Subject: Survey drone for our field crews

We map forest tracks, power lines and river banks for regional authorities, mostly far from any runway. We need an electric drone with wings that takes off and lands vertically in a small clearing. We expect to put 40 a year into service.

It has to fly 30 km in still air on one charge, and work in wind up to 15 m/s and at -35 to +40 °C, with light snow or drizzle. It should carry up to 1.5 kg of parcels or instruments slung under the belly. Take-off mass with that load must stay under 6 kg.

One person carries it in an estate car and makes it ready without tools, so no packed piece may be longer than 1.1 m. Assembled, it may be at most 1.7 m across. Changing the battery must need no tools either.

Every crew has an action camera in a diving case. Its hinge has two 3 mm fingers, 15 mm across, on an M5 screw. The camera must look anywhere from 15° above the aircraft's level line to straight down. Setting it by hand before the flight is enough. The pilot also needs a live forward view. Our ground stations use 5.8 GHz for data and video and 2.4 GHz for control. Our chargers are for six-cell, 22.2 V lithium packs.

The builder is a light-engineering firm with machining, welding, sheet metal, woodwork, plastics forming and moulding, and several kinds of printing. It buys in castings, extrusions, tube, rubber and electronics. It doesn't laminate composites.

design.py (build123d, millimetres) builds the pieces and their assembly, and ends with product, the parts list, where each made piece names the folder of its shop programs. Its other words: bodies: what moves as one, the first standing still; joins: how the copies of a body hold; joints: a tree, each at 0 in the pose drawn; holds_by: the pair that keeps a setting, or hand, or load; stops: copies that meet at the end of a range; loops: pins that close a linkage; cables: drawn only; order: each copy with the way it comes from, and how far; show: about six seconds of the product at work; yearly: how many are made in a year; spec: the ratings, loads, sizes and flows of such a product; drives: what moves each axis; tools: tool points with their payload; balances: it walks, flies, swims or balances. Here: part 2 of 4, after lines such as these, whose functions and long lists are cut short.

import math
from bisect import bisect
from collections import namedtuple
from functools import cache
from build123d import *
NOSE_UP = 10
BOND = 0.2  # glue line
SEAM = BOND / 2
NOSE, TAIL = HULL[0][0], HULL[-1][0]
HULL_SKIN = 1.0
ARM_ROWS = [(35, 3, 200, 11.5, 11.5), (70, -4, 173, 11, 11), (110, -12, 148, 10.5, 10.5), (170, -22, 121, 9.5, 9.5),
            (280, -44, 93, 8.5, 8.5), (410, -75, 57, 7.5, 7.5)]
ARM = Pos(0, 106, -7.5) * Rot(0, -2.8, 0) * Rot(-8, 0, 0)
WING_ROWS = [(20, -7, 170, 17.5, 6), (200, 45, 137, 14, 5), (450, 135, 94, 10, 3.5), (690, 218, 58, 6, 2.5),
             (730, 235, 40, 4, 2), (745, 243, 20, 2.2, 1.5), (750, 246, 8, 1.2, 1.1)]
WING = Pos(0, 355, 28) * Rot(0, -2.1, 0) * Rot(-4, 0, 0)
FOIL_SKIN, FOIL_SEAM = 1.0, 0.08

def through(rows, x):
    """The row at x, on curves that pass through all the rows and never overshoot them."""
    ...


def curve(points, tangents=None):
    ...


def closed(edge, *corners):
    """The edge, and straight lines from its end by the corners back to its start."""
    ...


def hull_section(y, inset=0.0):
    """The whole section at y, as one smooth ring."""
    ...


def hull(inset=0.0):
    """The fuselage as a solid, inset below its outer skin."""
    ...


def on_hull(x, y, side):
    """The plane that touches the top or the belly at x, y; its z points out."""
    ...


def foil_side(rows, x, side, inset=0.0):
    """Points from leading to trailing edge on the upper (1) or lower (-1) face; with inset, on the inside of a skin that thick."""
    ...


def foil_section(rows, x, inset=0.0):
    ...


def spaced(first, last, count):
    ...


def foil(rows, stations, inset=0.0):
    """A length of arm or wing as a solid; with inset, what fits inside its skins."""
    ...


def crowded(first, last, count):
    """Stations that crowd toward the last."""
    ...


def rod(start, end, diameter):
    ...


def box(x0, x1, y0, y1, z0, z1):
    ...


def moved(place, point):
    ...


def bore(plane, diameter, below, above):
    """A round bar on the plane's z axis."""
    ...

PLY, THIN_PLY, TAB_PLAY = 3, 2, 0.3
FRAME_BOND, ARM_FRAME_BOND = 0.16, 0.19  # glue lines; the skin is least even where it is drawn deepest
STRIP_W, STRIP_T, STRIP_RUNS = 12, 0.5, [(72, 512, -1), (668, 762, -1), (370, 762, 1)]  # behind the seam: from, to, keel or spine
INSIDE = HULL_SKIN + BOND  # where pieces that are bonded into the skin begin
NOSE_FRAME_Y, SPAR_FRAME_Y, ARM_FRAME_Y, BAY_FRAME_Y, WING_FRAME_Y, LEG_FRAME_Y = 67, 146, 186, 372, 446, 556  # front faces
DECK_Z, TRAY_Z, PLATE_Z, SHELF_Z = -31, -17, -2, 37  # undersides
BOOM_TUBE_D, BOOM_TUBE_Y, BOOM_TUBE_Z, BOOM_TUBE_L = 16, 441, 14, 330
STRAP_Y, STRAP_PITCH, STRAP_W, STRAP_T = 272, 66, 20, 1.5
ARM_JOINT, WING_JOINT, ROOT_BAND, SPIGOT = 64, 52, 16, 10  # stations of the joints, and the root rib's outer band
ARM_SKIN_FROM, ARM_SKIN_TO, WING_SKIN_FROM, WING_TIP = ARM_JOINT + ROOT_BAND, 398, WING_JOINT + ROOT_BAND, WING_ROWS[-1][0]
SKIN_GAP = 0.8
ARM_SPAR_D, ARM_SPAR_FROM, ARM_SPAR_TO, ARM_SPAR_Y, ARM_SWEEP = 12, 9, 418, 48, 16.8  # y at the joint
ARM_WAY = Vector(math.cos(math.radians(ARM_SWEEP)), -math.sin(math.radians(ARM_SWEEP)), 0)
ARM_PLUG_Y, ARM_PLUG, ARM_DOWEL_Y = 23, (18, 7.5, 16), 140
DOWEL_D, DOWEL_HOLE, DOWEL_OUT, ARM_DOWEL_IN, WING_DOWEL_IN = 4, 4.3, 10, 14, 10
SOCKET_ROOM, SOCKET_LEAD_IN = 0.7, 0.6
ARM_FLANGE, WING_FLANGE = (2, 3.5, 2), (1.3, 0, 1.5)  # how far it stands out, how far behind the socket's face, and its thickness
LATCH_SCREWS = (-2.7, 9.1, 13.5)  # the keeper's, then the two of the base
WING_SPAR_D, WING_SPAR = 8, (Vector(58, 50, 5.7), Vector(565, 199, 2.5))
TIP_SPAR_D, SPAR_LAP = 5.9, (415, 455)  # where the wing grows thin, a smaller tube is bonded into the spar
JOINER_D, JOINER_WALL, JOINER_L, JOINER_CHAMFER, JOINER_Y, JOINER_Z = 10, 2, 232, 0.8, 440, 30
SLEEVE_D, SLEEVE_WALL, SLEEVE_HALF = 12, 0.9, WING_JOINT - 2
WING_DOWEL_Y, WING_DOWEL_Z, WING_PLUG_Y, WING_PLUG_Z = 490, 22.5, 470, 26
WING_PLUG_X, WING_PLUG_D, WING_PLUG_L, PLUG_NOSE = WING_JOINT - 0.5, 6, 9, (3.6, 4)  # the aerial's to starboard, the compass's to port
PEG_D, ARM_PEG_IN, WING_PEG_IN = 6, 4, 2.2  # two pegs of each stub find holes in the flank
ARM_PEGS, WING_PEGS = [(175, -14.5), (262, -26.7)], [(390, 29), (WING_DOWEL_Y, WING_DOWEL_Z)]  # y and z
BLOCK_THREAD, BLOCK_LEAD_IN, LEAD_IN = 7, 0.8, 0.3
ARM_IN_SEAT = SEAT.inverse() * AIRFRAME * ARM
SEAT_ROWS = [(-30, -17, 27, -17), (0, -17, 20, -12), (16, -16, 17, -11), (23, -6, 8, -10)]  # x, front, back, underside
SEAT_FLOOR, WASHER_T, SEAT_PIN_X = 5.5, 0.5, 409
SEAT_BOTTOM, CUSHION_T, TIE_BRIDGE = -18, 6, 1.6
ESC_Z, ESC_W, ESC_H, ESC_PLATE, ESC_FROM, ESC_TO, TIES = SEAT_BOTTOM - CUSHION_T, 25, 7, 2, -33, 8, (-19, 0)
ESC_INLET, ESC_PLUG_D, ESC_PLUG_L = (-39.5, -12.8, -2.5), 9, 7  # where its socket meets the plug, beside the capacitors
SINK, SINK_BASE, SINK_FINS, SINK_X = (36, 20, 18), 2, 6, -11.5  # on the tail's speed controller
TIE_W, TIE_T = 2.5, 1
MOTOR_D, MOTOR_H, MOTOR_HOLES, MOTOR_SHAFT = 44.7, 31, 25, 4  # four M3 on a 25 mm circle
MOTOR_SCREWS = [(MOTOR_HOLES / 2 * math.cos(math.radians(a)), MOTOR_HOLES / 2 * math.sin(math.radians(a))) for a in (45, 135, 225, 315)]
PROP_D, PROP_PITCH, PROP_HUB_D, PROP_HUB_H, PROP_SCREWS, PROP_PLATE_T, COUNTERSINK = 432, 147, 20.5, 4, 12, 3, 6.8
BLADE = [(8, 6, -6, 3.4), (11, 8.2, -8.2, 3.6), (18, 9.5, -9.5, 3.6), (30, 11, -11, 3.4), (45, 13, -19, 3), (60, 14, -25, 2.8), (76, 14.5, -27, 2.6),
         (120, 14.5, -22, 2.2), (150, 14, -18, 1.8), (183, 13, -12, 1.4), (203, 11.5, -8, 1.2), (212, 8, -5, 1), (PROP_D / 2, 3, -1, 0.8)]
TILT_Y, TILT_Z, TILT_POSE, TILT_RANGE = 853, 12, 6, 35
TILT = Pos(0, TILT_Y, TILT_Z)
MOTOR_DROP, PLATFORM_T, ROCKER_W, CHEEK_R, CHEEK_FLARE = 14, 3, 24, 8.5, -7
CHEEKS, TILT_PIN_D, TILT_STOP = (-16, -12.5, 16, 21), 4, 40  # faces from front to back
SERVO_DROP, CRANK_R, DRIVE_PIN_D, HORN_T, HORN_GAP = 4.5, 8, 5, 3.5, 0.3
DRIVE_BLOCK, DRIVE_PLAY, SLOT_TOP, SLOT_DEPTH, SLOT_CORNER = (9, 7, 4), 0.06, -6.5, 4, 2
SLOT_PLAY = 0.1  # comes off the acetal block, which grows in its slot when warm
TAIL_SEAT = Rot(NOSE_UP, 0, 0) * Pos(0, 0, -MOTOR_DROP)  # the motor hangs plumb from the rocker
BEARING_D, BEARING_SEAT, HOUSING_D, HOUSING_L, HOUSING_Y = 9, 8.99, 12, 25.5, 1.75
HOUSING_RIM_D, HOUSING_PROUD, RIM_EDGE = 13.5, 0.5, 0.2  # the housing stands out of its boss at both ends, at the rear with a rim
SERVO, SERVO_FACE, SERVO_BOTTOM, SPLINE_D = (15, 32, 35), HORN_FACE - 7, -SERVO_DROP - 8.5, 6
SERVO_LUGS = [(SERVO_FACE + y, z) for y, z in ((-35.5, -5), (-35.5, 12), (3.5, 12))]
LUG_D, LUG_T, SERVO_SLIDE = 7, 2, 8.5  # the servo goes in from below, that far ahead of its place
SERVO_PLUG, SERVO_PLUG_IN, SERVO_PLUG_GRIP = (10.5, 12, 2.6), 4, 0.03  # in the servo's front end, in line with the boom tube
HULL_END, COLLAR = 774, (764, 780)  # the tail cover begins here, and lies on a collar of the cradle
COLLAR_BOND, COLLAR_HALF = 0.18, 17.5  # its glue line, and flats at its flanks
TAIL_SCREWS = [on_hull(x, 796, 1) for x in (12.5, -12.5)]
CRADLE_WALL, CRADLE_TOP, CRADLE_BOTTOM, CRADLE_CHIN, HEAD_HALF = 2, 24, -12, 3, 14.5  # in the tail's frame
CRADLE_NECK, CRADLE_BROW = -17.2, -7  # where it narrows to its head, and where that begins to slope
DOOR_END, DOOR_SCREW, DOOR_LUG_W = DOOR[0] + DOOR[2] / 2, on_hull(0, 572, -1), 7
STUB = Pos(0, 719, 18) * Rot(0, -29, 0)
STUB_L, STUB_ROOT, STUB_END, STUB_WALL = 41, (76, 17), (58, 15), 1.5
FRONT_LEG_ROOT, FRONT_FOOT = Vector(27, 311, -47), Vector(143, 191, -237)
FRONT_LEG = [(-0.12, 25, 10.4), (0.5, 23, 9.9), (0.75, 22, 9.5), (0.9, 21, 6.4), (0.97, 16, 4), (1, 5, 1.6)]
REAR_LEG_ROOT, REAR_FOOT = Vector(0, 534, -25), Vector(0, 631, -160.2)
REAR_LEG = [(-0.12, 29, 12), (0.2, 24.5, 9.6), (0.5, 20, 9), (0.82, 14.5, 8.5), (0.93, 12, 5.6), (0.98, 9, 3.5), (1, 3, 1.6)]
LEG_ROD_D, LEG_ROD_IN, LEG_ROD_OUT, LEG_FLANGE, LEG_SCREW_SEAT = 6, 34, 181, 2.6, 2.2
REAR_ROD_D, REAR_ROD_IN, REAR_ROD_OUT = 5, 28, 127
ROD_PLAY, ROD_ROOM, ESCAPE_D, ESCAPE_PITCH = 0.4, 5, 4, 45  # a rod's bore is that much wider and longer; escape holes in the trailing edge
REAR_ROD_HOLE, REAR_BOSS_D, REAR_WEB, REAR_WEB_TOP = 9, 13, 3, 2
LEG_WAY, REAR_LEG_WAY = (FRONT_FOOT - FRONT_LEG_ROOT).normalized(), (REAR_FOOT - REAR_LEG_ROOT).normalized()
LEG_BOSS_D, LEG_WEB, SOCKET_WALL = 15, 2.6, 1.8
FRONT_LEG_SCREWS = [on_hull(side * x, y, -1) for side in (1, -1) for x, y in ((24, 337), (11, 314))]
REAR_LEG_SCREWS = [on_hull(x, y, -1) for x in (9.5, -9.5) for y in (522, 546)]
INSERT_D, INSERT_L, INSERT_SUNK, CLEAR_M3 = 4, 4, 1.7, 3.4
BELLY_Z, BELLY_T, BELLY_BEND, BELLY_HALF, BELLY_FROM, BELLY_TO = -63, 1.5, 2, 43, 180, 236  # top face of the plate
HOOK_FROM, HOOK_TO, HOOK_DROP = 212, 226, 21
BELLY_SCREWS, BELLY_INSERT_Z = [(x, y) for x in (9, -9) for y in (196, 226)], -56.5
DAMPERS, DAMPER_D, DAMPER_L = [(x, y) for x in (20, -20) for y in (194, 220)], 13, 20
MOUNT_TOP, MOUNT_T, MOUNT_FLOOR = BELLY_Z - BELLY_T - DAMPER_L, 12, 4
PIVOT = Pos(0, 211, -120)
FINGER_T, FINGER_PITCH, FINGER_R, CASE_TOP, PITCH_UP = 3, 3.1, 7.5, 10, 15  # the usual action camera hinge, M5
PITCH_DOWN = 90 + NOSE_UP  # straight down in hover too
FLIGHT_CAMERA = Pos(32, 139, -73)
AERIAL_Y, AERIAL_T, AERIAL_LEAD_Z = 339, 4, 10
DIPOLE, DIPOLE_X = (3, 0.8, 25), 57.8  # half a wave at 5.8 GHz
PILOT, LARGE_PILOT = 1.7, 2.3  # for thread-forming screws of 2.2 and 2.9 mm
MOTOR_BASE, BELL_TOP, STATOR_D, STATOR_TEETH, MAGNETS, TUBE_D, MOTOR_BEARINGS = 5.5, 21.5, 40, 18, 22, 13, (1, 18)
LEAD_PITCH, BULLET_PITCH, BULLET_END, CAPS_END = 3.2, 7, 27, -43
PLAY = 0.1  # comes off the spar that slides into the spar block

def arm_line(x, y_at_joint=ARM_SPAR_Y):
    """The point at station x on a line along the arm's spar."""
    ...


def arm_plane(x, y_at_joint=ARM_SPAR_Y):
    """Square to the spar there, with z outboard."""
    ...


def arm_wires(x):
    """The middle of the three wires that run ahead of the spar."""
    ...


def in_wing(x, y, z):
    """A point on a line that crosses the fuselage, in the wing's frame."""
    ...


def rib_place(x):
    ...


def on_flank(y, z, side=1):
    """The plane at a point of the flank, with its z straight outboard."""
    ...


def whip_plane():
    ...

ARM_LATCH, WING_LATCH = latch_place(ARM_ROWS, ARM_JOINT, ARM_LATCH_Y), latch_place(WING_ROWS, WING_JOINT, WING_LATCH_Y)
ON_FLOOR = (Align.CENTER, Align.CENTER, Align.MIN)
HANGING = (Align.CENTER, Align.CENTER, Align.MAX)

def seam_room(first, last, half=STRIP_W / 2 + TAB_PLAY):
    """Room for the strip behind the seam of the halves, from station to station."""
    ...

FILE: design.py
def make_aerial_blade():
    """The data radio's dipole is bonded in a slot that opens toward the skin."""
    width, thick, length = DIPOLE
    with BuildPart() as blade:
        with BuildSketch(Plane.XZ.offset(-AERIAL_Y)) as side:
            Polygon((48, 24), (62, 27), (61.5, 4), (69, -9), (63, -13), (50, -2), align=None)
            fillet(side.vertices(), 1.5)
        extrude(amount=AERIAL_T / 2, both=True)
        add(hull(-SEAM), mode=Mode.SUBTRACT)
        with Locations((DIPOLE_X + width / 2 + SEAM, AERIAL_Y, AERIAL_LEAD_Z)):
            Box(12, thick + 2 * BOND, length + 2 * BOND, align=(Align.MAX, Align.CENTER, Align.CENTER), mode=Mode.SUBTRACT)
        add(rod((50, AERIAL_Y, AERIAL_LEAD_Z), (DIPOLE_X, AERIAL_Y, AERIAL_LEAD_Z), 2.2), mode=Mode.SUBTRACT)
    return blade.part


# ================================================================ arms and wings
def skin_section(rows, x, side, inset=0.0, skirt=-FOIL_SEAM):
    """One half of the section. It is closed skirt beyond the chord plane."""
    points = foil_side(rows, x, side, inset)
    if not inset:
        points[0].Z = side * FOIL_SEAM
    first, last = points[0], points[-1]
    corners = [(x, last.Y + max(skirt, 0) / 10, -side * skirt)] + [(x, first.Y - skirt / 10, -side * skirt)] * (skirt > 0)
    return closed(curve(points), *corners)


def skin(rows, stations, room, side):
    with BuildPart() as shell:
        add(Solid.make_loft([skin_section(rows, x, side) for x in stations]))
        add(Solid.make_loft([skin_section(rows, x, side, FOIL_SKIN, 2) for x in room]), mode=Mode.SUBTRACT)
    return shell.part


def make_arm_skin(side):
    """The section is symmetric: the top skin of one arm is the bottom skin of the other."""
    return skin(ARM_ROWS, spaced(ARM_SKIN_FROM + SEAM, ARM_SKIN_TO - SKIN_GAP, 14), spaced(ARM_SKIN_FROM - 2, ARM_SKIN_TO + 2, 14), side)


@cache
def make_wing_skin(side):
    return skin(WING_ROWS, crowded(WING_SKIN_FROM + SEAM, WING_TIP, 26), crowded(WING_SKIN_FROM - 2, WING_TIP - (2.5 if side > 0 else 3), 26), side)


def make_starboard(port):
    with BuildPart() as twin:
        add(mirror(port, Plane.YZ, mode=Mode.PRIVATE))
    return twin.part


def make_whip_skin():
    with BuildPart() as shell:
        add(make_starboard(make_wing_skin(1)))
        add(bore(whip_plane(), 3, 3, 3), mode=Mode.SUBTRACT)
    return shell.part


def rib_outline(rows, x):
    """What fits inside the skins at both faces of the rib at x, laid flat."""
    faces = [rib_place(at).inverse() * Face(foil_section(rows, at, FOIL_SKIN + SEAM)) for at in (x, x + THIN_PLY)]
    return (faces[0] & faces[1]).face()


def make_arm_rib(x):
    # It has holes for spar and wires
    spar, wires = arm_line(x + THIN_PLY / 2), arm_wires(x + THIN_PLY / 2)
    lead, chord, *_ = through(ARM_ROWS, x)
    with BuildPart() as rib:
        with BuildSketch():
            add(rib_outline(ARM_ROWS, x))
            with Locations((spar.Y, 0)):
                SlotOverall(ARM_SPAR_D + 1.3, ARM_SPAR_D + BOND, mode=Mode.SUBTRACT)
            with Locations((wires.Y - 0.5, 0)):
                Circle(4.2, mode=Mode.SUBTRACT)
            with Locations((lead + 0.56 * chord, 0)):
                SlotOverall(0.22 * chord, 6, mode=Mode.SUBTRACT)
        extrude(amount=THIN_PLY)
    return rib.part


def wing_spar_at(x):
    root, end = WING_SPAR
    return root + (end - root) * ((x - root.X) / (end.X - root.X))


def wing_duct(x):
    """The middle of the openings that run behind the spar."""
    lead, chord, upper, lower = through(WING_ROWS, x)
    return Vector(x, lead + 0.58 * chord, 0.39 * (upper - lower))


def make_wing_rib(x):
    # It has holes for spar and aerial lead
    spar, duct = wing_spar_at(x + THIN_PLY / 2), wing_duct(x)
    _, chord, upper, lower = through(WING_ROWS, x)
    tube = WING_SPAR_D if x < SPAR_LAP[1] else TIP_SPAR_D
    with BuildPart() as rib:
        with BuildSketch():
            add(rib_outline(WING_ROWS, x))
            with Locations((spar.Y, spar.Z)):
                SlotOverall(tube + 1.1, tube + BOND, mode=Mode.SUBTRACT)
            with Locations((duct.Y, duct.Z)):
                SlotOverall(0.2 * chord, 0.3 * (upper + lower) - 0.5, rotation=-3, mode=Mode.SUBTRACT)
        extrude(amount=THIN_PLY)
    return rib.part


def latch_pad(place, first, last):
    """The flat that a latch or its keeper is screwed to."""
    return place * box(first, last, -3.6, 3.6, -10.5, 0)


def latch_pilots(place, screws):
    return [place * rod((x, 0, 1), (x, 0, -9.5), PILOT) for x in screws]


def arm_plug_way(first, last, more):
    """The passage of the root plug along the spar, wider than the plug by more."""
    with BuildSketch(arm_plane(ARM_JOINT, ARM_PLUG_Y).offset(first)) as section:
        SlotOverall(ARM_PLUG[0] + more, ARM_PLUG[1] + more)
    return Solid.extrude(section.sketch.face(), ARM_WAY * (last - first))


def pegs(frame, places, reach):
    """The pegs of a port stub, in its own frame."""
    return [frame.inverse() * on_flank(y, z).offset(-reach).location * make_dowel(PEG_D, 2 * reach) for y, z in places]


def dowel_lead_in(mouth):
    """The cone that leads a dowel into its hole, at a plane whose z points out."""
    return Solid.make_cone(DOWEL_HOLE / 2 - 0.3, DOWEL_HOLE / 2 + 1.5, 3.2, mouth.offset(-2))


@cache
def make_arm_stub():
    end, (rim, behind, thick) = ARM_JOINT, ARM_FLANGE
    with BuildPart() as stub:
        add(foil(ARM_ROWS, spaced(40, end, 3)))
        add(foil(ARM_ROWS, spaced(ARM_JOINT - 5, end + 1, 3), 2), mode=Mode.SUBTRACT)
        bosses = [bore(arm_plane(ARM_JOINT), ARM_SPAR_D + 6, 20, 4), bore(arm_plane(ARM_JOINT, ARM_DOWEL_Y), 9, 20, 4), arm_plug_way(-20, 5, 2 * (rim + SOCKET_ROOM) + 3)]
        add([b & box(30, end, -50, 250, -20, 20) for b in bosses])
        add(latch_pad(ARM_LATCH, -9, 0))
        add(ARM.inverse() * hull(-SEAM), mode=Mode.SUBTRACT)
        add([bore(arm_plane(ARM_JOINT), ARM_SPAR_D + 1, 30, 6), bore(arm_plane(ARM_JOINT, ARM_DOWEL_Y), DOWEL_HOLE, 30, 6),
             arm_plug_way(-30, 6, 2 * SOCKET_ROOM), *latch_pilots(ARM_LATCH, LATCH_SCREWS[:1])], mode=Mode.SUBTRACT)
        add(arm_plug_way(-behind - thick, 6, 2 * (rim + SOCKET_ROOM)), mode=Mode.SUBTRACT)
        add(dowel_lead_in(arm_plane(ARM_JOINT, ARM_DOWEL_Y)), mode=Mode.SUBTRACT)
        add(pegs(ARM, ARM_PEGS, ARM_PEG_IN))
    return stub.part


@cache
def make_arm_root():
    # Its spigot goes into the skins; it carries latch, dowel and plug
    face, end = ARM_JOINT, ARM_SKIN_FROM + SPIGOT
    with BuildPart() as root:
        add(foil(ARM_ROWS, spaced(face, ARM_SKIN_FROM - SEAM, 3)))
        add(foil(ARM_ROWS, spaced(ARM_SKIN_FROM - 2, end, 3), FOIL_SKIN + BOND))
        add(foil(ARM_ROWS, spaced(face + 2, end + 1, 4), 2.5), mode=Mode.SUBTRACT)
        bosses = [bore(arm_plane(ARM_JOINT), ARM_SPAR_D + 6.2, 4, 22), bore(arm_plane(ARM_JOINT, ARM_DOWEL_Y), 7.5, 4, 15.5), arm_plug_way(-5, 12, 4)]
        add([b & box(face + 1, end, -50, 250, -20, 20) for b in bosses])
        add(latch_pad(ARM_LATCH, 0, ROOT_BAND - SEAM))
        with BuildSketch(Plane.YZ.offset(face - 1)):
            with Locations((86, 0)):
                SlotOverall(44, 9)
        extrude(amount=4, mode=Mode.SUBTRACT)
        add([bore(arm_plane(ARM_JOINT), ARM_SPAR_D + BOND, 6, 30), bore(arm_plane(ARM_JOINT, ARM_DOWEL_Y), DOWEL_D + BOND, 6, ARM_DOWEL_IN),
             arm_plug_way(-6, 18, BOND), *latch_pilots(ARM_LATCH, LATCH_SCREWS[1:])], mode=Mode.SUBTRACT)
        add(arm_plug_way(-6, 0, 2 * SOCKET_ROOM), mode=Mode.SUBTRACT)  # room for the socket's nose
    return root.part


def across_wing(y, z, first, last, diameter):
    """A round bar square to the fuselage, in the wing's frame."""
    return rod(in_wing(first, y, z), in_wing(last, y, z), diameter)


def on_wing_joint(y, z, way):
    """The plane at the joint where such a bar crosses it, with its z outboard (way 1) or inboard."""
    start, step = in_wing(0, y, z), in_wing(1, y, z) - in_wing(0, y, z)
    return Plane(start + step * ((WING_JOINT - start.X) / step.X), z_dir=step * way)


@cache
def make_wing_stub():
    end, (rim, behind, thick) = WING_JOINT, WING_FLANGE
    socket_way = lambda first, last, more: across_wing(WING_PLUG_Y, WING_PLUG_Z, first, last, WING_PLUG_D + 2 * SOCKET_ROOM + more)
    with BuildPart() as stub:
        add(foil(WING_ROWS, spaced(24, end, 3)))
        add(foil(WING_ROWS, spaced(22, end - 2, 3), 1.8), mode=Mode.SUBTRACT)
        add([across_wing(JOINER_Y, JOINER_Z, 25, end - 1, SLEEVE_D + 4), *(across_wing(y, z, 25, end - 1, PEG_D + 3) for y, z in WING_PEGS)])
        web = in_wing(WING_JOINT, *WING_PEGS[0]).Y  # it ties the front peg's boss to both faces
        add([foil(WING_ROWS, spaced(25, end - 1, 3), 1) & boss for boss in (box(24, end, web - 1.5, web + 1.5, -20, 30), socket_way(20, 60, 2 * rim + 4))])
        add(latch_pad(WING_LATCH, -7, 0))
        add(WING.inverse() * hull(-SEAM), mode=Mode.SUBTRACT)
        add([across_wing(JOINER_Y, JOINER_Z, 20, 60, SLEEVE_D + BOND), across_wing(WING_DOWEL_Y, WING_DOWEL_Z, WING_JOINT - DOWEL_OUT - 1, 60, DOWEL_HOLE),
             socket_way(20, 60, 0), *latch_pilots(WING_LATCH, LATCH_SCREWS[:1])], mode=Mode.SUBTRACT)
        add(socket_way(WING_PLUG_X - behind - thick, 60, 2 * rim), mode=Mode.SUBTRACT)
        add(dowel_lead_in(on_wing_joint(WING_DOWEL_Y, WING_DOWEL_Z, 1)), mode=Mode.SUBTRACT)
        add(pegs(WING, WING_PEGS, WING_PEG_IN))
    return stub.part


@cache
def make_wing_root():
    # Its spigot goes into the skins; it ties the joiner to the spar
    face, end = WING_JOINT, JOINER_L / 2 + 4
    with BuildPart() as root:
        add(foil(WING_ROWS, spaced(face, WING_SKIN_FROM - SEAM, 3)))
        add(foil(WING_ROWS, spaced(WING_SKIN_FROM - 2, WING_SKIN_FROM + SPIGOT, 3), FOIL_SKIN + BOND))
        add(foil(WING_ROWS, spaced(face + 2, WING_SKIN_FROM + SPIGOT + 1, 4), 2.5), mode=Mode.SUBTRACT)
        add(foil(WING_ROWS, (end - 2, end), FOIL_SKIN + BOND))  # a second rib ties the joiner's socket to the spar's
        bosses = [across_wing(JOINER_Y, JOINER_Z, 45, end + 5, JOINER_D + 3.4), across_wing(WING_DOWEL_Y, WING_DOWEL_Z, 45, 64, 7),
                  across_wing(WING_PLUG_Y, WING_PLUG_Z, 45, 59, WING_PLUG_D + 3.4), rod(wing_spar_at(48), wing_spar_at(end + 5), WING_SPAR_D + 3.2)]
        add([b & box(face + 1, end - 1, -50, 250, -20, 30) for b in bosses])
        add(latch_pad(WING_LATCH, 0, ROOT_BAND - SEAM))
        for x, y, z, length, width in ((face - 1, 27, 4.5, 24, 8), (end - 3, 43, 4.2, 24, 7), (end - 3, 113, 3.6, 28, 6)):
            with BuildSketch(Plane.YZ.offset(x)):
                with Locations((y, z)):
                    SlotOverall(length, width)
            extrude(amount=4, mode=Mode.SUBTRACT)
        add([across_wing(JOINER_Y, JOINER_Z, 45, JOINER_L / 2 + 0.5, JOINER_D + 0.3), across_wing(JOINER_Y, JOINER_Z, 45, end + 2, 5),
             across_wing(WING_DOWEL_Y, WING_DOWEL_Z, 45, WING_JOINT + WING_DOWEL_IN, DOWEL_D + BOND), across_wing(WING_PLUG_Y, WING_PLUG_Z, 45, 62, WING_PLUG_D + BOND),
             rod(WING_SPAR[0], wing_spar_at(end + 5), WING_SPAR_D + BOND), *latch_pilots(WING_LATCH, LATCH_SCREWS[1:])], mode=Mode.SUBTRACT)
        with Locations(on_wing_joint(JOINER_Y, JOINER_Z, -1).offset(0.3)):
            CounterSinkHole(JOINER_D / 2, JOINER_D / 2 + 1.6, 2, 90)
    return root.part


def seat_section(x, front, back, underside):
    """Blunt in front and flat above and below, with as many points as the arm's section."""
    shares = [1 - math.cos(math.pi * k / 32) for k in range(17)]
    full = [(1 - (1 - min(u / 0.25, 1)) ** 3) ** (1 / 2.4) for u in shares]
    mid, high = (underside + 0.6) / 2, (0.6 - underside) / 2
    upper, lower = ([(x, front + (back - front) * u, mid + side * high * f) for u, f in zip(shares, full)] for side in (1, -1))
    return closed(curve(lower[::-1] + upper[1:]))


def seat_wires():
    """The corners of the wires' way from inside the arm down to the speed controller's plug."""
    inside, seam = (moved(ARM_IN_SEAT, arm_wires(x)) for x in (ARM_SKIN_TO - 20, ARM_SKIN_TO))
    plug = Vector(ESC_INLET) + Vector(0, 0, ESC_Z + ESC_PLUG_L)
    return [inside, Vector(plug.X, plug.Y, seam.Z + 1.3), plug]


@cache
def make_motor_seat():
    seam, wires = ARM_SKIN_TO + SEAM, seat_wires()
    spigot = foil(ARM_ROWS, spaced(ARM_SKIN_TO - 28, seam + 1, 3), FOIL_SKIN + BOND) \
        - Solid.extrude(Face(Wire.make_polygon([arm_line(x) + Vector(0, y, -10) for x, y in ((360, 4), (seam, 4), (seam, -30), (360, -30))])), (0, 0, 20))
    with BuildPart() as seat:
        add(Solid.make_loft([ARM_IN_SEAT * foil_section(ARM_ROWS, seam), *(seat_section(*row) for row in SEAT_ROWS)], ruled=True))
        add(ARM_IN_SEAT * spigot)
        with BuildSketch(Plane.XY.offset(SEAT_BOTTOM)):  # the flat that the speed controller is tied to
            with Locations((-6, 0)):
                RectangleRounded(40, ESC_W + 2, 2)
        extrude(amount=10)
        add([box(-45, 30, -30, 40, 0, 5), box(-44, 30, -ESC_W / 2 - 0.5, ESC_W / 2 + 0.5, SEAT_BOTTOM - 10, SEAT_BOTTOM)], mode=Mode.SUBTRACT)
        with BuildSketch(*[Plane.YZ.offset(x) for x in TIES]):
            with Locations((0, SEAT_BOTTOM + TIE_BRIDGE + TIE_T + 0.6)):
                Rectangle(ESC_W + 5, 13, align=HANGING[1:])
            with Locations((0, SEAT_BOTTOM + TIE_BRIDGE)):
                Rectangle(ESC_W, 13, align=HANGING[1:], mode=Mode.SUBTRACT)
        extrude(amount=TIE_W / 2 + 0.4, both=True, mode=Mode.SUBTRACT)
        with Locations(Plane((0, 0, SEAT_BOTTOM), z_dir=(0, 0, -1))):
            with Locations(*MOTOR_SCREWS):
                CounterBoreHole(CLEAR_M3 / 2, 3.7, -SEAT_BOTTOM - SEAT_FLOOR)
        Hole(4.5, 2)  # room under the end of the motor's shaft
        with Locations((21, -11, -6)):
            Box(5, 3, 8, rotation=(0, 0, -35), mode=Mode.SUBTRACT)
        pin = Plane(arm_line(SEAT_PIN_X))
        add([ARM_IN_SEAT * b for b in (rod(arm_line(360), arm_line(ARM_SPAR_TO), ARM_SPAR_D + BOND), bore(pin, 3.1, 7, 15), bore(pin.offset(7.2), 5, 0, 8))], mode=Mode.SUBTRACT)
        ahead = (wires[1] - wires[0]).normalized()
        path = Edge.make_tangent_arc(wires[1] - ahead * 15, ahead, wires[2] - Vector(0.5, 0.6, 2))
        add(Solid.sweep(Face(Wire.make_circle(3.9, Plane(path @ 0, z_dir=path % 0))), path), mode=Mode.SUBTRACT)
        with BuildSketch(Plane(ARM_IN_SEAT * arm_plane(ARM_SKIN_TO - 32, ARM_SPAR_Y + 15.5).location)):  # lightens the spigot
            SlotOverall(13, 5)
        extrude(amount=34, mode=Mode.SUBTRACT)
    return seat.part


def make_propeller_plate():
    with BuildPart() as plate:
        Cylinder(PROP_HUB_D / 2, PROP_PLATE_T, align=ON_FLOOR)
        chamfer(plate.edges().filter_by(GeomType.CIRCLE).sort_by(Axis.Z)[-1], 0.5)
        with Locations((0, 0, PROP_PLATE_T)):
            with GridLocations(PROP_SCREWS, 0, 2, 1):
                CounterSinkHole(1.6, COUNTERSINK / 2, counter_sink_angle=90)
    return plate.part


# ================================================================ tail
def cradle_section(inset):
    """What fits inside the cover both at the collar and over the hinge, inset further, drawn aft along the whole cradle."""
    collar, head = (Pos(0, HULL_END - 1 - y, 0) * Face(hull_section(y, INSIDE + inset)) for y in (HULL_END - 1, TILT_Y + CRADLE_BROW))
    return Solid.extrude(TILT.inverse() * (collar & head).face(), (0, TAIL - HULL_END, 0))

def make_tail_cradle():
    # Two closed cells, one on each side of the servo and joined by a roof, run from the boom tube's socket to a solid head, which holds the
    # bearings' boss along its whole length. The boom's cooling air leaves through the cells
    room = TILT.inverse() * (hull(HULL_SKIN + COLLAR_BOND) - seam_room(COLLAR[0] - 5, COLLAR[1] + 5))
    tube_end, tube_z = BOOM_TUBE_Y + BOOM_TUBE_L - TILT_Y, BOOM_TUBE_Z - TILT_Z
    half, boss, back = SERVO[0] / 2, HOUSING_D / 2 + 2, HOUSING_Y + HOUSING_L / 2 - HOUSING_PROUD
    stop = math.radians(TILT_STOP)
    stop_z = lambda x: (x * math.sin(stop) + platform_z(2, MOTOR_DROP - PLATFORM_T)) / math.cos(stop)
    with BuildPart() as cradle:
        with BuildSketch(Plane.YZ):
            Polygon((tube_end + 2, CRADLE_BOTTOM), (SERVO_FACE - 6, CRADLE_BOTTOM), (SERVO_FACE + 3, CRADLE_CHIN), (back, CRADLE_CHIN), (back, boss + 2),
                    (CRADLE_BROW, CRADLE_TOP), (tube_end + 2, CRADLE_TOP), align=None)
        extrude(amount=30, both=True)
        add(cradle_section(BOND), mode=Mode.INTERSECT)
        add([box(x, x + 20, CRADLE_NECK, 30, -30, 30) for x in (HEAD_HALF, -HEAD_HALF - 20)], mode=Mode.SUBTRACT)
        add([cradle_section(BOND + CRADLE_WALL) & box(x, x + 20, tube_end + 3, SERVO_FACE + 4, CRADLE_BOTTOM + CRADLE_WALL, 13)
             - box(-40, 40, SERVO_FACE - 1, 0, CRADLE_CHIN, 30) for x in (half + CRADLE_WALL, -half - CRADLE_WALL - 20)], mode=Mode.SUBTRACT)
        add(room & box(-COLLAR_HALF, COLLAR_HALF, tube_end, tube_end + 3, -30, 30))
        collar = room & box(-COLLAR_HALF, COLLAR_HALF, COLLAR[0] - TILT_Y, COLLAR[1] - TILT_Y, CRADLE_BOTTOM + 1, 30)
        add(collar - (TILT.inverse() * hull(INSIDE + 1.8) & box(1.5 - COLLAR_HALF, COLLAR_HALF - 1.5, tube_end - 20, 0, -30, 30)))
        with BuildSketch(Plane.XZ.offset(-tube_end - 1)):
            with Locations((0, tube_z)):
                Circle(BOOM_TUBE_D / 2 + 2)
        extrude(amount=17)
        with BuildSketch(Plane.XZ.offset(-CHEEKS[0] + 1)):  # the front cheek swings under the neck
            Circle(CHEEK_R + 1)
            Polygon((-HEAD_HALF - 1, 0), (HEAD_HALF + 1, 0), (HEAD_HALF + 1, CRADLE_CHIN), (4, CHEEK_R), (-4, CHEEK_R), (-HEAD_HALF - 1, CRADLE_CHIN), align=None)
        extrude(amount=CHEEKS[0] - 1 - (HOUSING_Y - HOUSING_L / 2 + HOUSING_PROUD), mode=Mode.SUBTRACT)
        with BuildSketch(Plane.XZ.offset(-HOUSING_Y)):
            Circle(boss)
        extrude(amount=HOUSING_L / 2 - HOUSING_PROUD, both=True)
        with BuildSketch(Plane.XZ):  # the stops that the rocker's platform meets
            corners = [(boss + 3, stop_z(boss + 3)), (HEAD_HALF, stop_z(HEAD_HALF)), (HEAD_HALF, CRADLE_CHIN + 1)]
            Polygon(*corners, *[(-x, z) for x, z in corners[::-1]], align=None)
        extrude(amount=2, both=True)
        add([rod((-half, y, z), (-half - 9.3, y, z), LUG_D) & cradle_section(1) for y, z in SERVO_LUGS[:2]])
        add([TILT.inverse() * bore(p.offset(-INSIDE - 0.15), 5.5, 2, 0) for p in TAIL_SCREWS])
        with BuildSketch(Plane.XZ.offset(-SERVO_FACE - 0.5)):
            with Locations((BOND / 2, SERVO_BOTTOM + SERVO[2] + 0.3)):
                RectangleRounded(SERVO[0] + BOND, 50, 1, align=HANGING[1:])
        extrude(amount=0.5 + SERVO[1] + SERVO_PLUG[1] - SERVO_PLUG_IN + SERVO_SLIDE + 0.5, mode=Mode.SUBTRACT)
        with BuildSketch(Plane.YZ.offset(-half)):  # the rear lug slides into this recess
            with Locations((SERVO_LUGS[2][0] - 3, SERVO_LUGS[2][1])):
                SlotCenterToCenter(6, LUG_D + 0.6)
        extrude(amount=LUG_T + 3, mode=Mode.SUBTRACT)
        add([rod((LUG_T - half, y, z), (30, y, z), 6.2) for y, z in SERVO_LUGS], mode=Mode.SUBTRACT)  # the screws' way in
        add(box(-half - 3, half + 3, SERVO_FACE + 0.5, CHEEKS[0], -20, CRADLE_CHIN), mode=Mode.SUBTRACT)  # the horn's swing
        with BuildSketch(Plane.XZ.offset(-tube_end - 4)):  # leads and cooling air pass under and beside the tube
            with Locations((0, -17)):
                RectangleRounded(SERVO[0] - 1, 14, 3.5)
            with Locations((13.2, tube_z), (-13.2, tube_z)):
                SlotOverall(17, 5, rotation=90)
        extrude(amount=5, mode=Mode.SUBTRACT)
        add([rod((0, -12, 0), (0, 20, 0), HOUSING_D + 0.3), rod((0, tube_end - 20, tube_z), (0, tube_end, tube_z), BOOM_TUBE_D + BOND),
             rod((0, tube_end - 1, tube_z), (0, tube_end + 12, tube_z), 12)], mode=Mode.SUBTRACT)
        add([rod((0, y, z), (-half - 8.3, y, z), LARGE_PILOT) for y, z in SERVO_LUGS] + [TILT.inverse() * bore(p, PILOT, 7, 0) for p in TAIL_SCREWS], mode=Mode.SUBTRACT)
    return cradle.part


def make_bearing_housing():
    # One bore holds both bearings of the tail hinge in line. The rim seats on the cradle, and so sets the rocker's gap to the servo's horn
    with BuildPart() as housing:
        Cylinder(HOUSING_D / 2, HOUSING_L)
        Hole(BEARING_SEAT / 2)
        chamfer(housing.edges().filter_by(GeomType.CIRCLE), LEAD_IN)
        with BuildSketch(Plane.XY.offset(-HOUSING_L / 2)):
            Circle(HOUSING_RIM_D / 2)
            Circle(HOUSING_D / 2 - 2 * LEAD_IN, mode=Mode.SUBTRACT)
        extrude(amount=HOUSING_PROUD)
        chamfer(housing.faces().sort_by(Axis.Z)[0].outer_wire().edges(), RIM_EDGE)
    return housing.part


def platform_z(y, drop):
    """Height at y of a plane that lies drop under the tilt axis, square to the motor."""
    return (y * math.sin(math.radians(NOSE_UP)) - drop) / math.cos(math.radians(NOSE_UP))


def rocker_side():
    """The rocker as seen from the side, (y, z) anticlockwise."""
    a, b, c, d = CHEEKS
    floor, top = MOTOR_DROP - PLATFORM_T, CHEEK_R + 1
    return [(a, platform_z(a, MOTOR_DROP)), (d, platform_z(d, MOTOR_DROP)), (d, top), (c, top), (c, platform_z(c, floor)), (b, platform_z(b, floor)), (b, top), (a, top)]


def rocker_end():
    """The rocker as seen along the pin: round over the pin, with flanks that flare to its full width."""
    half = ROCKER_W / 2
    turn = math.atan2(CHEEK_FLARE, half) + math.acos(CHEEK_R / math.hypot(half, CHEEK_FLARE))
    x, z = CHEEK_R * math.cos(turn), CHEEK_R * math.sin(turn)
    return Face(closed(Edge.make_three_point_arc((x, z), (0, CHEEK_R), (-x, z)), (-half, CHEEK_FLARE), (-half, -20), (half, -20), (half, CHEEK_FLARE)))


def make_rocker():
    # The tail motor hangs from its platform, and the servo turns it by a block in the slot of its front cheek
    with BuildPart() as rocker:
        with BuildSketch(Plane.YZ) as side:
            Polygon(*rocker_side(), align=None)
            fillet([v for v in side.vertices() if v.X in CHEEKS[1:3] and v.Y < 0], 2.5)
        extrude(amount=ROCKER_W / 2 + 1, both=True)
        with BuildSketch(Plane.XZ):
            add(rocker_end())
        extrude(amount=30, both=True, mode=Mode.INTERSECT)
        add(rod((0, CHEEKS[0] - 1, 0), (0, CHEEKS[3] + 1, 0), TILT_PIN_D), mode=Mode.SUBTRACT)
        with BuildSketch(Plane.XZ.offset(-CHEEKS[0])):
            with Locations((0, SLOT_TOP)):
                RectangleRounded(DRIVE_BLOCK[0], 20, SLOT_CORNER, align=HANGING[1:])
        extrude(amount=-SLOT_DEPTH, mode=Mode.SUBTRACT)
        add(rod((0, sum(CHEEKS[2:]) / 2, 0), (0, sum(CHEEKS[2:]) / 2, 10), 3), mode=Mode.SUBTRACT)
        with Locations(TAIL_SEAT):
            with Locations(*MOTOR_SCREWS):
                Cylinder(1.6, 2 * PLATFORM_T + 2, mode=Mode.SUBTRACT)
            Cylinder(4.5, 2 * PLATFORM_T + 2, mode=Mode.SUBTRACT)
    return rocker.part


def make_drive_block():
    # It turns on the horn's pin and slides 1.2 mm in the rocker's slot, whose floor keeps it on. At 1.35 N m its faces bear 6 MPa
    width, height, thick = DRIVE_BLOCK
    with BuildPart() as block:
        with BuildSketch():
            RectangleRounded(width - SLOT_PLAY, height, 1)
        extrude(amount=thick)
        Hole(DRIVE_PIN_D / 2)
    return block.part


@cache
def make_tail_stub():
    """An open root for a fin of a V-tail. Its front cell lets air into the boom; its rear cell holds the fin's socket."""
    def shape(wall, first, last):
        with BuildPart() as body:
            for x in (first, last):
                share = (x - 12) / (STUB_L - 12)
                with BuildSketch(Plane.YZ.offset(x)):
                    RectangleRounded(*[a + (b - a) * share - 2 * wall for a, b in zip(STUB_ROOT, STUB_END)], 4 - wall)
            loft()
        return body.part

    with BuildPart() as stub:
        add(shape(0, 12, STUB_L))
        add(shape(STUB_WALL, 11, STUB_L + 1) - box(0, 50, -2, 2, -10, 10), mode=Mode.SUBTRACT)
        with BuildSketch() as windows:
            Polygon((25, -26), (32, -25), (37, -18), (25, -7), align=None)
            Polygon((24, 5), (38, 5), (38, 23), (24, 27), align=None)
            fillet(windows.vertices(), 1)
        extrude(amount=10, mode=Mode.SUBTRACT)
        with BuildSketch():  # the mouth of the front cell slants forward
            Polygon((STUB_L + 1, -20), (31, -35), (STUB_L + 1, -35), align=None)
        extrude(amount=10, both=True, mode=Mode.SUBTRACT)
        add(STUB.inverse() * hull(-SEAM), mode=Mode.SUBTRACT)
    return stub.part


# ================================================================ legs
def leg_blade(root, foot, rows):
    way = foot - root
    aft = Vector(0, 1, 0) - way * (way.Y / way.length ** 2)
    sections = []
    for share in crowded(rows[0][0], 1, 18):
        chord, thick = through(rows, share)
        sections.append(Wire([Edge.make_ellipse(chord / 2, thick / 2, Plane(root + way * share, x_dir=aft, z_dir=way))]))
    return Solid.make_loft(sections)


def leg(root, foot, rows, flange, screws):
    """The blade, and a flange that lies on the belly within the body named flange."""
    with BuildPart() as blade:
        add(leg_blade(root, foot, rows))
        add(hull(-LEG_FLANGE) & flange)
        add(hull(-SEAM), mode=Mode.SUBTRACT)
        for plane in screws:
            with Locations(plane.offset(LEG_SCREW_SEAT + 2)):
                CounterBoreHole(CLEAR_M3 / 2, 3.2, 2, 6)
    return blade.part


def rod_way(root, way, diameter, length):
    # The bore of a carbon rod, and its escape holes, the last at its far end. The powder is blown out through them; then they let the
    # air out as the rod goes in, and the epoxy is injected at them and struck off flush
    aft, end = (Vector(0, 1, 0) - way * way.Y).normalized(), length + ROD_ROOM
    places = [root + way * (end - ESCAPE_D / 2 - 0.5 - k * ESCAPE_PITCH) for k in range(round(end / ESCAPE_PITCH))]
    return [rod(root - way * 10, root + way * end, diameter + ROD_PLAY), *(rod(place, place + aft * 20, ESCAPE_D) for place in places)]


@cache
def make_front_leg():
    with BuildPart() as flange:
        with BuildSketch(on_hull(25, 320, -1).offset(-8)):
            SlotOverall(48, 22, rotation=90)
            with Locations((-9, 6)):
                SlotOverall(24, 14)
        extrude(amount=14)
    with BuildPart() as blade:
        add(leg(FRONT_LEG_ROOT, FRONT_FOOT, FRONT_LEG, flange.part, FRONT_LEG_SCREWS[:2]))
        add(rod_way(FRONT_LEG_ROOT, LEG_WAY, LEG_ROD_D, LEG_ROD_OUT), mode=Mode.SUBTRACT)
    return blade.part


def make_rear_leg():
    with BuildPart() as flange:
        with BuildSketch(Plane.XY.offset(-35)):
            with Locations((0, REAR_LEG_ROOT.Y + 1)):
                RectangleRounded(30, 46, 6)
        extrude(amount=22)
    with BuildPart() as blade:
        add(leg(REAR_LEG_ROOT, REAR_FOOT, REAR_LEG, flange.part, REAR_LEG_SCREWS))
        add(rod_way(REAR_LEG_ROOT, REAR_LEG_WAY, REAR_ROD_D, REAR_ROD_OUT), mode=Mode.SUBTRACT)
    return blade.part


def insert_holes(planes):
    return [bore(p, INSERT_D, INSERT_SUNK + INSERT_L + 1.5, 0) for p in planes]


def make_front_leg_socket():
    # It takes the rods of both front legs. Each boss lies in a web; the webs cross, and tie belly, battery tray and bay frame together
    front, behind_strap = 296, STRAP_Y + STRAP_PITCH / 2 + STRAP_W / 2 + 1.5
    axis = Plane(FRONT_LEG_ROOT, z_dir=LEG_WAY)
    with BuildPart() as brace:
        with BuildSketch(Plane((FRONT_LEG_ROOT.X, FRONT_LEG_ROOT.Y, 0), x_dir=(LEG_WAY.X, LEG_WAY.Y, 0), z_dir=(LEG_WAY.Y, -LEG_WAY.X, 0))):
            Polygon((-90, -60), (16, -60), (16, -40), (-12, TRAY_Z + 1), (-60, TRAY_Z + 1), (-90, -28), align=None)
        extrude(amount=LEG_WEB / 2, both=True)
        add(bore(axis, LEG_BOSS_D, LEG_ROD_IN + 6, 12))
    with BuildPart() as socket:
        with BuildSketch(Plane.XY.offset(-70)):
            with Locations((0, front)):
                RectangleRounded(76, BAY_FRAME_Y + 10 - front, 8, align=(Align.CENTER, Align.MIN))
            with Locations((0, BAY_FRAME_Y)):  # open over the drains
                RectangleRounded(28, 26, 6, mode=Mode.SUBTRACT)
        extrude(amount=34)
        add(hull(INSIDE + SOCKET_WALL), mode=Mode.SUBTRACT)
        with BuildSketch(Plane.XY.offset(TRAY_Z + 1)):
            with Locations((0, behind_strap)):
                RectangleRounded(48, 42, 6, align=(Align.CENTER, Align.MIN))
        extrude(amount=-1 - SOCKET_WALL)
        add([brace.part, make_starboard(brace.part), *[bore(p, 8.5, 8.5, 0) for p in FRONT_LEG_SCREWS]])
        add(hull(INSIDE) & box(-45, 45, front - 5, BAY_FRAME_Y, -70, TRAY_Z), mode=Mode.INTERSECT)
        hole = bore(axis, LEG_ROD_D + TAB_PLAY, LEG_ROD_IN + 12, 14)  # open at both ends
        add(bore(Plane(on_hull(0, 339, -1).offset(-5).origin, z_dir=(0, 1, 0.1)), 5, 6, 6), mode=Mode.SUBTRACT)  # lets water pass
        add([seam_room(front - 5, BAY_FRAME_Y + 5), hole, make_starboard(hole), *insert_holes(FRONT_LEG_SCREWS)], mode=Mode.SUBTRACT)
    return socket.part


def make_rear_leg_socket():
    # Its boss takes the rear leg's rod, and a web and a saddle lead the rod's moment into both skins. It holds the leg's four inserts,
    # and a lug for the screw of the boom door
    axis, front = Plane(REAR_LEG_ROOT, z_dir=REAR_LEG_WAY), STRIP_RUNS[0][1] + 1
    with BuildPart() as socket:
        add(box(-40, 40, front, REAR_LEG_ROOT.Y + 4, -35, REAR_WEB_TOP))
        add(hull(INSIDE + SOCKET_WALL), mode=Mode.SUBTRACT)
        with BuildSketch(Plane.XY.offset(-30)):
            with Locations((0, LEG_FRAME_Y - 20)):
                Rectangle(27, 40)
            with Locations((0, LEG_FRAME_Y + 9)):
                Rectangle(DOOR_LUG_W, 22)
        extrude(amount=19)
        with BuildSketch(Plane(REAR_LEG_ROOT, x_dir=(1, 0, 0), z_dir=REAR_LEG_WAY.cross(Vector(1, 0, 0)))):
            Rectangle(80, 2 * (REAR_ROD_IN + 8))
        extrude(amount=REAR_WEB / 2, both=True)
        add(bore(axis, REAR_BOSS_D, REAR_ROD_IN + 2, 0))
        add(hull(HULL_SKIN + FRAME_BOND) & box(-40, 40, front - 3, LEG_FRAME_Y + 25, -35, REAR_WEB_TOP), mode=Mode.INTERSECT)
        add([bore(axis, REAR_ROD_D + TAB_PLAY, REAR_ROD_IN + 12, 8), *insert_holes(REAR_LEG_SCREWS), bore(DOOR_SCREW, PILOT, 7.5, 0)], mode=Mode.SUBTRACT)
    return socket.part


# ================================================================ under the belly
def make_belly_anchor():
    # It holds the four inserts of the belly plate
    with BuildPart() as anchor:
        with BuildSketch(Plane.XY.offset(-65)):
            with Locations((0, ARM_FRAME_Y + PLY + 22)):
                Rectangle(30, 44)
                RectangleRounded(20, 18, 4, mode=Mode.SUBTRACT)
        extrude(amount=15.5)
        add(hull(INSIDE), mode=Mode.INTERSECT)
        add(seam_room(BELLY_FROM, BELLY_TO, STRIP_W / 2 + 4), mode=Mode.SUBTRACT)
        with Locations(*[(x, y, BELLY_INSERT_Z) for x, y in BELLY_SCREWS]):
            Hole(INSERT_D / 2, INSERT_L + 1.5)
    return anchor.part


def make_belly_saddle():
    # It fills the gap between the round belly and the flat plate
    with BuildPart() as saddle:
        with BuildSketch(Plane.XY.offset(BELLY_Z)):
            with Locations((0, 211)):
                RectangleRounded(30, 42, 5)
                RectangleRounded(18, 18, 4, mode=Mode.SUBTRACT)
            with Locations(*BELLY_SCREWS):
                Circle(CLEAR_M3 / 2, mode=Mode.SUBTRACT)
        extrude(amount=8)
        add(hull(), mode=Mode.SUBTRACT)
    return saddle.part


def belly_plan():
    """The flat middle of the belly plate."""
    with BuildSketch() as plan:
        with Locations((0, (BELLY_FROM + BELLY_TO) / 2)):
            Rectangle(2 * BELLY_HALF, BELLY_TO - BELLY_FROM)
        fillet(plan.vertices().group_by(Axis.Y)[0], 18)
        fillet(plan.vertices().group_by(Axis.Y)[-1], 6)
        with Locations(*BELLY_SCREWS, *DAMPERS):
            Circle(CLEAR_M3 / 2, mode=Mode.SUBTRACT)
        with Locations((33, 198), (-33, 198), (0, 211)):
            Circle(4, mode=Mode.SUBTRACT)
    return plan.sketch


def belly_hook():
    """A hook for slung parcels, open toward the nose: x runs aft and y up from the end of its bend."""
    with BuildSketch() as hook:
        with BuildLine():
            Polyline((HOOK_FROM, -9), (HOOK_FROM, 0), (HOOK_TO, 0), (HOOK_TO, -9))
            ThreePointArc((HOOK_TO, -9), (HOOK_TO - 12, -HOOK_DROP), (HOOK_FROM - 10, -9))
            ThreePointArc((HOOK_FROM - 10, -9), (HOOK_FROM - 8.5, -7.5), (HOOK_FROM - 7, -9))
            ThreePointArc((HOOK_FROM - 7, -9), (HOOK_FROM - 3.5, -12.5), (HOOK_FROM, -9))
        make_face()
    return hook.sketch


def make_belly_plate():
    """Its underside lies at z = 0."""
    plan, hook = belly_plan(), belly_hook()
    with BuildPart() as plate:
        extrude(plan, amount=BELLY_T)
        with BuildSketch(Plane.YZ.offset(BELLY_HALF)):
            with Locations(((HOOK_FROM + HOOK_TO) / 2, BELLY_T / 2)):
                Rectangle(HOOK_TO - HOOK_FROM, BELLY_T)
        bend = revolve(axis=Axis((BELLY_HALF, 0, -BELLY_BEND), (0, 1, 0)), revolution_arc=90, mode=Mode.PRIVATE)
        with BuildSketch(Plane((BELLY_HALF + BELLY_BEND, 0, -BELLY_BEND), x_dir=(0, 1, 0), z_dir=(1, 0, 0))):
            add(hook)
        flange = extrude(amount=BELLY_T, dir=(1, 0, 0), mode=Mode.PRIVATE)
        add([bend, flange])
        mirror([bend, flange], Plane.YZ)
    return plate.part


def make_camera_mount():
    """The pitch axis is its x axis. The fingers' corners stop the camera's case at both ends of its swing."""
    top, aft = MOUNT_TOP - PIVOT.position.Z, PIVOT.position.Y
    up, down = math.radians(PITCH_UP), math.radians(PITCH_DOWN)
    toe = (12 * math.sin(up) - CASE_TOP) / math.cos(up)
    heel = lambda z: (CASE_TOP + z * math.cos(down)) / math.sin(down)
    outer = 2 * FINGER_PITCH + FINGER_T / 2
    with BuildPart() as mount:
        with BuildSketch(Plane.XY.offset(top)):
            with Locations((0, 207 - aft)):
                RectangleRounded(52, 38, 5)
        extrude(amount=-MOUNT_T)
        chamfer(mount.faces().sort_by(Axis.Z)[0].edges(), 2)
        with BuildSketch(Plane.XY.offset(top)):
            with Locations((0, 207 - aft)):
                RectangleRounded(28, 32, 3)
        extrude(amount=3 - MOUNT_T, mode=Mode.SUBTRACT)
        with BuildSketch(Plane.YZ):
            Polygon((-12, top - MOUNT_T), (-12, toe), (0, -FINGER_R), (FINGER_R, 0), (heel(5), 5), (heel(top - MOUNT_T), top - MOUNT_T), align=None)
            Circle(FINGER_R)
        extrude(amount=outer, both=True)
        with BuildSketch(Plane.YZ.offset(-outer)):  # the nut's cup
            Circle(6.5)
            RegularPolygon(4.1, 6, major_radius=False, mode=Mode.SUBTRACT)
        extrude(amount=-4)
        with Locations((FINGER_PITCH, 0, -1), (-FINGER_PITCH, 0, -1)):
            Box(FINGER_T + 0.2, 40, 22, mode=Mode.SUBTRACT)
        add(rod((-outer - 1, 0, 0), (outer + 1, 0, 0), 5.3), mode=Mode.SUBTRACT)
        with Locations(*[Plane((x, y - aft, top - MOUNT_T), z_dir=(0, 0, -1)) for x, y in DAMPERS]):
            CounterBoreHole(CLEAR_M3 / 2, 3.2, MOUNT_T - MOUNT_FLOOR, MOUNT_T + 1)
    return mount.part


def make_camera_hoop():
    """Guard and bracket of the flight camera; its origin is the middle of the lens."""
    with BuildPart() as hoop:
        with BuildSketch(Plane.YZ):  # two cheeks behind the hoop
            Polygon((0, 13.5), (4, -3), (11, -3), (14, 17), (0, 17), align=None)
            with Locations((7.5, 0)):
                Circle(1.15, mode=Mode.SUBTRACT)
        extrude(amount=8.6, both=True)
        add(box(-7, 7, -1, 20, -8, 13.5), mode=Mode.SUBTRACT)
        with BuildSketch(Plane.YZ):  # the neck
            Polygon((0, 14), (0, 34), (20, 34), (14, 14), align=None)
        extrude(amount=6, both=True)
        with BuildSketch(Plane.XZ.offset(-1)):
            with Locations((0, 0.5)):
                Ellipse(13, 18)
            Polygon((-9, 12), (10, 12), (8, 34), (-6, 34), align=None)
            with Locations((0, -1)):
                Ellipse(10.6, 14, mode=Mode.SUBTRACT)
        extrude(amount=6)
        add(FLIGHT_CAMERA.inverse() * hull(-SEAM), mode=Mode.SUBTRACT)
    return hoop.part


# ================================================================ bought: motors, propellers, speed controllers
def turned(*profile):
    """A solid of revolution about z, from points (radius, height)."""
    with BuildPart() as solid:
        with BuildSketch(Plane.XZ):
            Polygon(*profile, align=None)
        revolve(axis=Axis.Z)
    return solid.part


def make_tube(outside, inside, length):
    with BuildPart() as tube:
        Cylinder(outside / 2, length, align=ON_FLOOR)
        if inside:
            Hole(inside / 2)
    return tube.part


def make_motor_base():
    """The leads leave toward +x."""
    r, top = MOTOR_D / 2, MOTOR_BEARINGS[1] + 4
    with BuildPart() as base:
        add(turned((4.5, 0), (r - 3, 0), (r, 3.5), (r, MOTOR_BASE), (TUBE_D / 2, MOTOR_BASE), (TUBE_D / 2, top), (4.5, top), (4.5, top - 4), (3.5, top - 4), (3.5, 5), (4.5, 5)))
        with BuildSketch():
            with PolarLocations(14, 3, 90, 270):
                SlotOverall(10, 6, rotation=90)
        extrude(amount=MOTOR_BASE, mode=Mode.SUBTRACT)
        with BuildSketch(Plane.YZ.offset(r - 5)):
            with Locations((0, 3.4)):
                SlotOverall(3 * LEAD_PITCH + 1, 4.2)
        extrude(amount=6)
        with Locations(*MOTOR_SCREWS):
            Hole(1.5, MOTOR_BASE)
    return base.part


def make_motor_stator():
    # Eighteen wound teeth on a laminated core
    with BuildPart() as stator:
        with BuildSketch(Plane.XY.offset(8.5)):
            Circle(STATOR_D / 2)
            Circle(STATOR_D / 2 - 1.2, mode=Mode.SUBTRACT)
            with PolarLocations(STATOR_D / 2, STATOR_TEETH, 180 / STATOR_TEETH):
                Rectangle(4, 1.4, mode=Mode.SUBTRACT)
            Circle(11)
            Circle(TUBE_D / 2, mode=Mode.SUBTRACT)
        extrude(amount=12)
        with BuildPart(mode=Mode.PRIVATE) as coil:
            for x, width in ((10.5, 3), (STATOR_D / 2 - 1, 5.6)):
                with BuildSketch(Plane.YZ.offset(x)):
                    with Locations((0, 14.7)):
                        SlotOverall(17, width, rotation=90)
            loft()
        with PolarLocations(0, STATOR_TEETH):
            add(coil.part)
    return stator.part


def make_motor_bearing():
    return make_tube(9, MOTOR_SHAFT + 0.04, 4)


def make_motor_bell():
    # A steel ring lined with magnets
    r = MOTOR_D / 2
    with BuildPart() as bell:
        add(turned((r - 0.9, MOTOR_BASE + 0.6), (r, MOTOR_BASE + 0.6), (r, BELL_TOP), (r - 0.9, BELL_TOP)))
        with BuildSketch(Plane.XY.offset(8.5)):
            Circle(r - 0.5)
            Circle(STATOR_D / 2 + 0.3, mode=Mode.SUBTRACT)
            with PolarLocations(r, MAGNETS):
                Rectangle(6, 1.2, mode=Mode.SUBTRACT)
        extrude(amount=12)
    return bell.part


def make_motor_cap():
    """Six spokes, the propeller's seat, and the shaft."""
    r, shaft = MOTOR_D / 2, MOTOR_SHAFT / 2
    with BuildPart() as cap:
        add(turned((r - 2, BELL_TOP), (r, BELL_TOP), (r, 23), (r - 2, 25), (9, 28.5), (9, MOTOR_H), (shaft, MOTOR_H), (shaft, MOTOR_H + 3),
                   (shaft - 0.5, MOTOR_H + 3.5), (0, MOTOR_H + 3.5), (0, 0.1), (3, 0.1), (3, 0.9), (shaft, 0.9),
                   (shaft, 22.1), (3, 22.1), (3, 24), (9, 24), (10, 26), (r - 2, 23.4)))
        with BuildSketch(Plane.XY.offset(BELL_TOP)) as windows:
            Circle(r - 2.4)
            Circle(10, mode=Mode.SUBTRACT)
            with PolarLocations(r / 2, 6, 30):
                Rectangle(r, 3.4, mode=Mode.SUBTRACT)
            fillet(windows.vertices(), 1.5)
        extrude(amount=10, mode=Mode.SUBTRACT)
        with Locations((PROP_SCREWS / 2, 0, MOTOR_H), (-PROP_SCREWS / 2, 0, MOTOR_H)):
            Hole(1.5, 6.2)
    return cap.part


def make_propeller(hand):
    """Hand 1 lifts when it turns anticlockwise as seen from above. Its origin is the middle of the hub."""
    sections = []
    for r in crowded(BLADE[0][0], BLADE[-1][0], 26):
        lead, trail, thick = through(BLADE, r)
        fade = min(max((r - 12) / 50, 0), 1)
        slope = PROP_PITCH / (2 * math.pi * max(r, 62)) * fade * (2 - fade)
        ring = []
        for t in spaced(0, 2 * math.pi, 17)[:-1]:
            y = (lead + trail) / 2 + (lead - trail) / 2 * math.cos(t)
            ring.append(Vector(r, hand * y, thick / 2 * math.sin(t) * (1 + 0.35 * fade * math.cos(t)) + slope * (y - lead / 4)))
        sections.append(Wire([Edge.make_spline(ring, periodic=True, parameters=list(range(17)))]))
    with BuildPart() as propeller:
        Cylinder(PROP_HUB_D / 2, PROP_HUB_H)
        with PolarLocations(0, 2):
            add(Solid.make_loft(sections))
        Hole(MOTOR_SHAFT / 2 + 0.02)
        with GridLocations(PROP_SCREWS, 0, 2, 1):
            Hole(1.6)
    return propeller.part


def make_speed_controller():
    """Its back lies at z = 0. The capacitors and the supply are at -x, the three bullet plugs at +x."""
    with BuildPart() as controller:
        with BuildSketch(Plane.YZ.offset(ESC_FROM)):
            with Locations((0, -ESC_H / 2)):
                RectangleRounded(ESC_W, ESC_H, 1)
        extrude(amount=ESC_TO - ESC_FROM)
        with BuildSketch(Plane.YZ.offset(CAPS_END)):
            with Locations((-4.2, -6.5), (4.2, -6.5)):
                Circle(4)
        capacitors = extrude(amount=ESC_FROM - CAPS_END)
        fillet(capacitors.edges().group_by(Axis.X)[0], 1)
        with BuildSketch(Plane.YZ.offset(ESC_TO)):
            with Locations((0, -ESC_H / 2)):
                with GridLocations(BULLET_PITCH, 0, 3, 1):
                    Circle(1.7)
        extrude(amount=BULLET_END - ESC_TO)
        with BuildSketch(Plane.YZ.offset(ESC_TO + 3)):
            with Locations((0, -ESC_H / 2)):
                with GridLocations(BULLET_PITCH, 0, 3, 1):
                    Circle(2.8)
        extrude(amount=BULLET_END - ESC_TO - 5)
        add(make_heat_plate(), mode=Mode.SUBTRACT)
    return controller.part


def make_heat_plate():
    with BuildPart() as plate:
        with Locations(((ESC_FROM + ESC_TO) / 2 + 1, 0, -ESC_H)):
            Box(ESC_TO - ESC_FROM - 2, ESC_W, ESC_PLATE, align=HANGING)
        with BuildSketch(Plane.YZ.offset(ESC_FROM + 6)):  # its foot lies on the transistors, under the sleeve
            Polygon((-6, -ESC_H), (6, -ESC_H), (9, 2 - ESC_H), (-9, 2 - ESC_H), align=None)
        extrude(amount=ESC_TO - ESC_FROM - 10)
    return plate.part


def make_heat_sink():
    # It hangs from z = 0, and the two ties run in its cross cuts
    length, width, height = SINK
    with BuildPart() as sink:
        with BuildSketch(Plane.YZ.offset(SINK_X)):
            Rectangle(width, SINK_BASE, align=HANGING[1:])
            with GridLocations((width - 1) / (SINK_FINS - 1), 0, SINK_FINS, 1):
                Rectangle(1, height, align=HANGING[1:])
        extrude(amount=length / 2, both=True)
        with Locations(*[(x, 0, -SINK_BASE) for x in TIES]):
            Box(TIE_W + 0.5, width, height, align=HANGING, mode=Mode.SUBTRACT)
    return sink.part


def make_controller_plug():
    """Supply and signal. Its nose has a flat as a key."""
    with BuildPart() as plug:
        Cylinder(ESC_PLUG_D / 2, ESC_PLUG_L, align=ON_FLOOR)
        with BuildSketch():
            Circle(ESC_PLUG_D / 2 - 0.8)
            split(bisect_by=Plane.YZ.offset(-2.8))
        extrude(amount=-5)
    return plug.part


def make_controller_socket():
    """It ends the controller's short supply lead, which is laid to one side of the capacitors."""
    with BuildPart() as socket:
        Cylinder(ESC_PLUG_D / 2, ESC_PLUG_L, align=HANGING)
        with Locations((0, 0, -0.5)):
            Box(ESC_FROM - ESC_INLET[0], ESC_PLUG_D - 2, 4, align=(Align.MIN, Align.CENTER, Align.MAX))
        add(make_controller_plug(), mode=Mode.SUBTRACT)
    return socket.part


def make_controller_cushion():
    with BuildPart() as cushion:
        with Locations((ESC_TO, 0, 0)):
            Box(34, ESC_W, CUSHION_T, align=(Align.MAX, Align.CENTER, Align.MIN))
    return cushion.part


def make_cable_tie(top, width):
    """Drawn round a speed controller and what it is tied to, which is that wide at that height."""
    low, half = -ESC_H - ESC_PLATE, ESC_W / 2
    with BuildPart() as tie:
        with BuildSketch(Plane.YZ) as bundle:
            if width == ESC_W:
                Polygon((-half, low), (half, low), (half, top), (-half, top), align=None)
            else:
                centre = Vector(0, top - width / 2)
                turn = math.acos(width / 2 / math.hypot(half, centre.Y)) - math.atan2(centre.Y, half)
                x, z = width / 2 * math.cos(turn), centre.Y + width / 2 * math.sin(turn)
                with BuildLine():
                    Polyline((-x, z), (-half, 0), (-half, low), (-SINK[1] / 2, low - SINK_BASE), (SINK[1] / 2, low - SINK_BASE), (half, low), (half, 0), (x, z))
                    ThreePointArc((x, z), (0, top), (-x, z))
                make_face()
        inside = bundle.sketch
        with BuildSketch(Plane.YZ) as band:
            add(offset(bundle.sketch_local, TIE_T, mode=Mode.PRIVATE))
        extrude(band.sketch, amount=TIE_W / 2, both=True)
        with Locations((0, -half - 0.5, low - 0.5)):
            Box(4.7, 3.6, 5, rotation=(-45, 0, 0), align=(Align.CENTER, Align.MAX, Align.CENTER))
        extrude(inside, amount=3, both=True, mode=Mode.SUBTRACT)
    return tie.part


# ================================================================ bought: spars, latches, plugs
def make_arm_spar():
    with BuildPart() as spar:
        add(make_tube(ARM_SPAR_D - PLAY, ARM_SPAR_D - 2, (ARM_SPAR_TO - ARM_SPAR_FROM) / ARM_WAY.X))
        with Locations(Plane.XZ.shift_origin((0, 0, (SEAT_PIN_X - ARM_SPAR_FROM) / ARM_WAY.X))):
            Hole(1.55)
    return spar.part


def across_latch(point, diameter, width):
    x, z = point
    return rod((x, -width / 2, z), (x, width / 2, z), diameter)
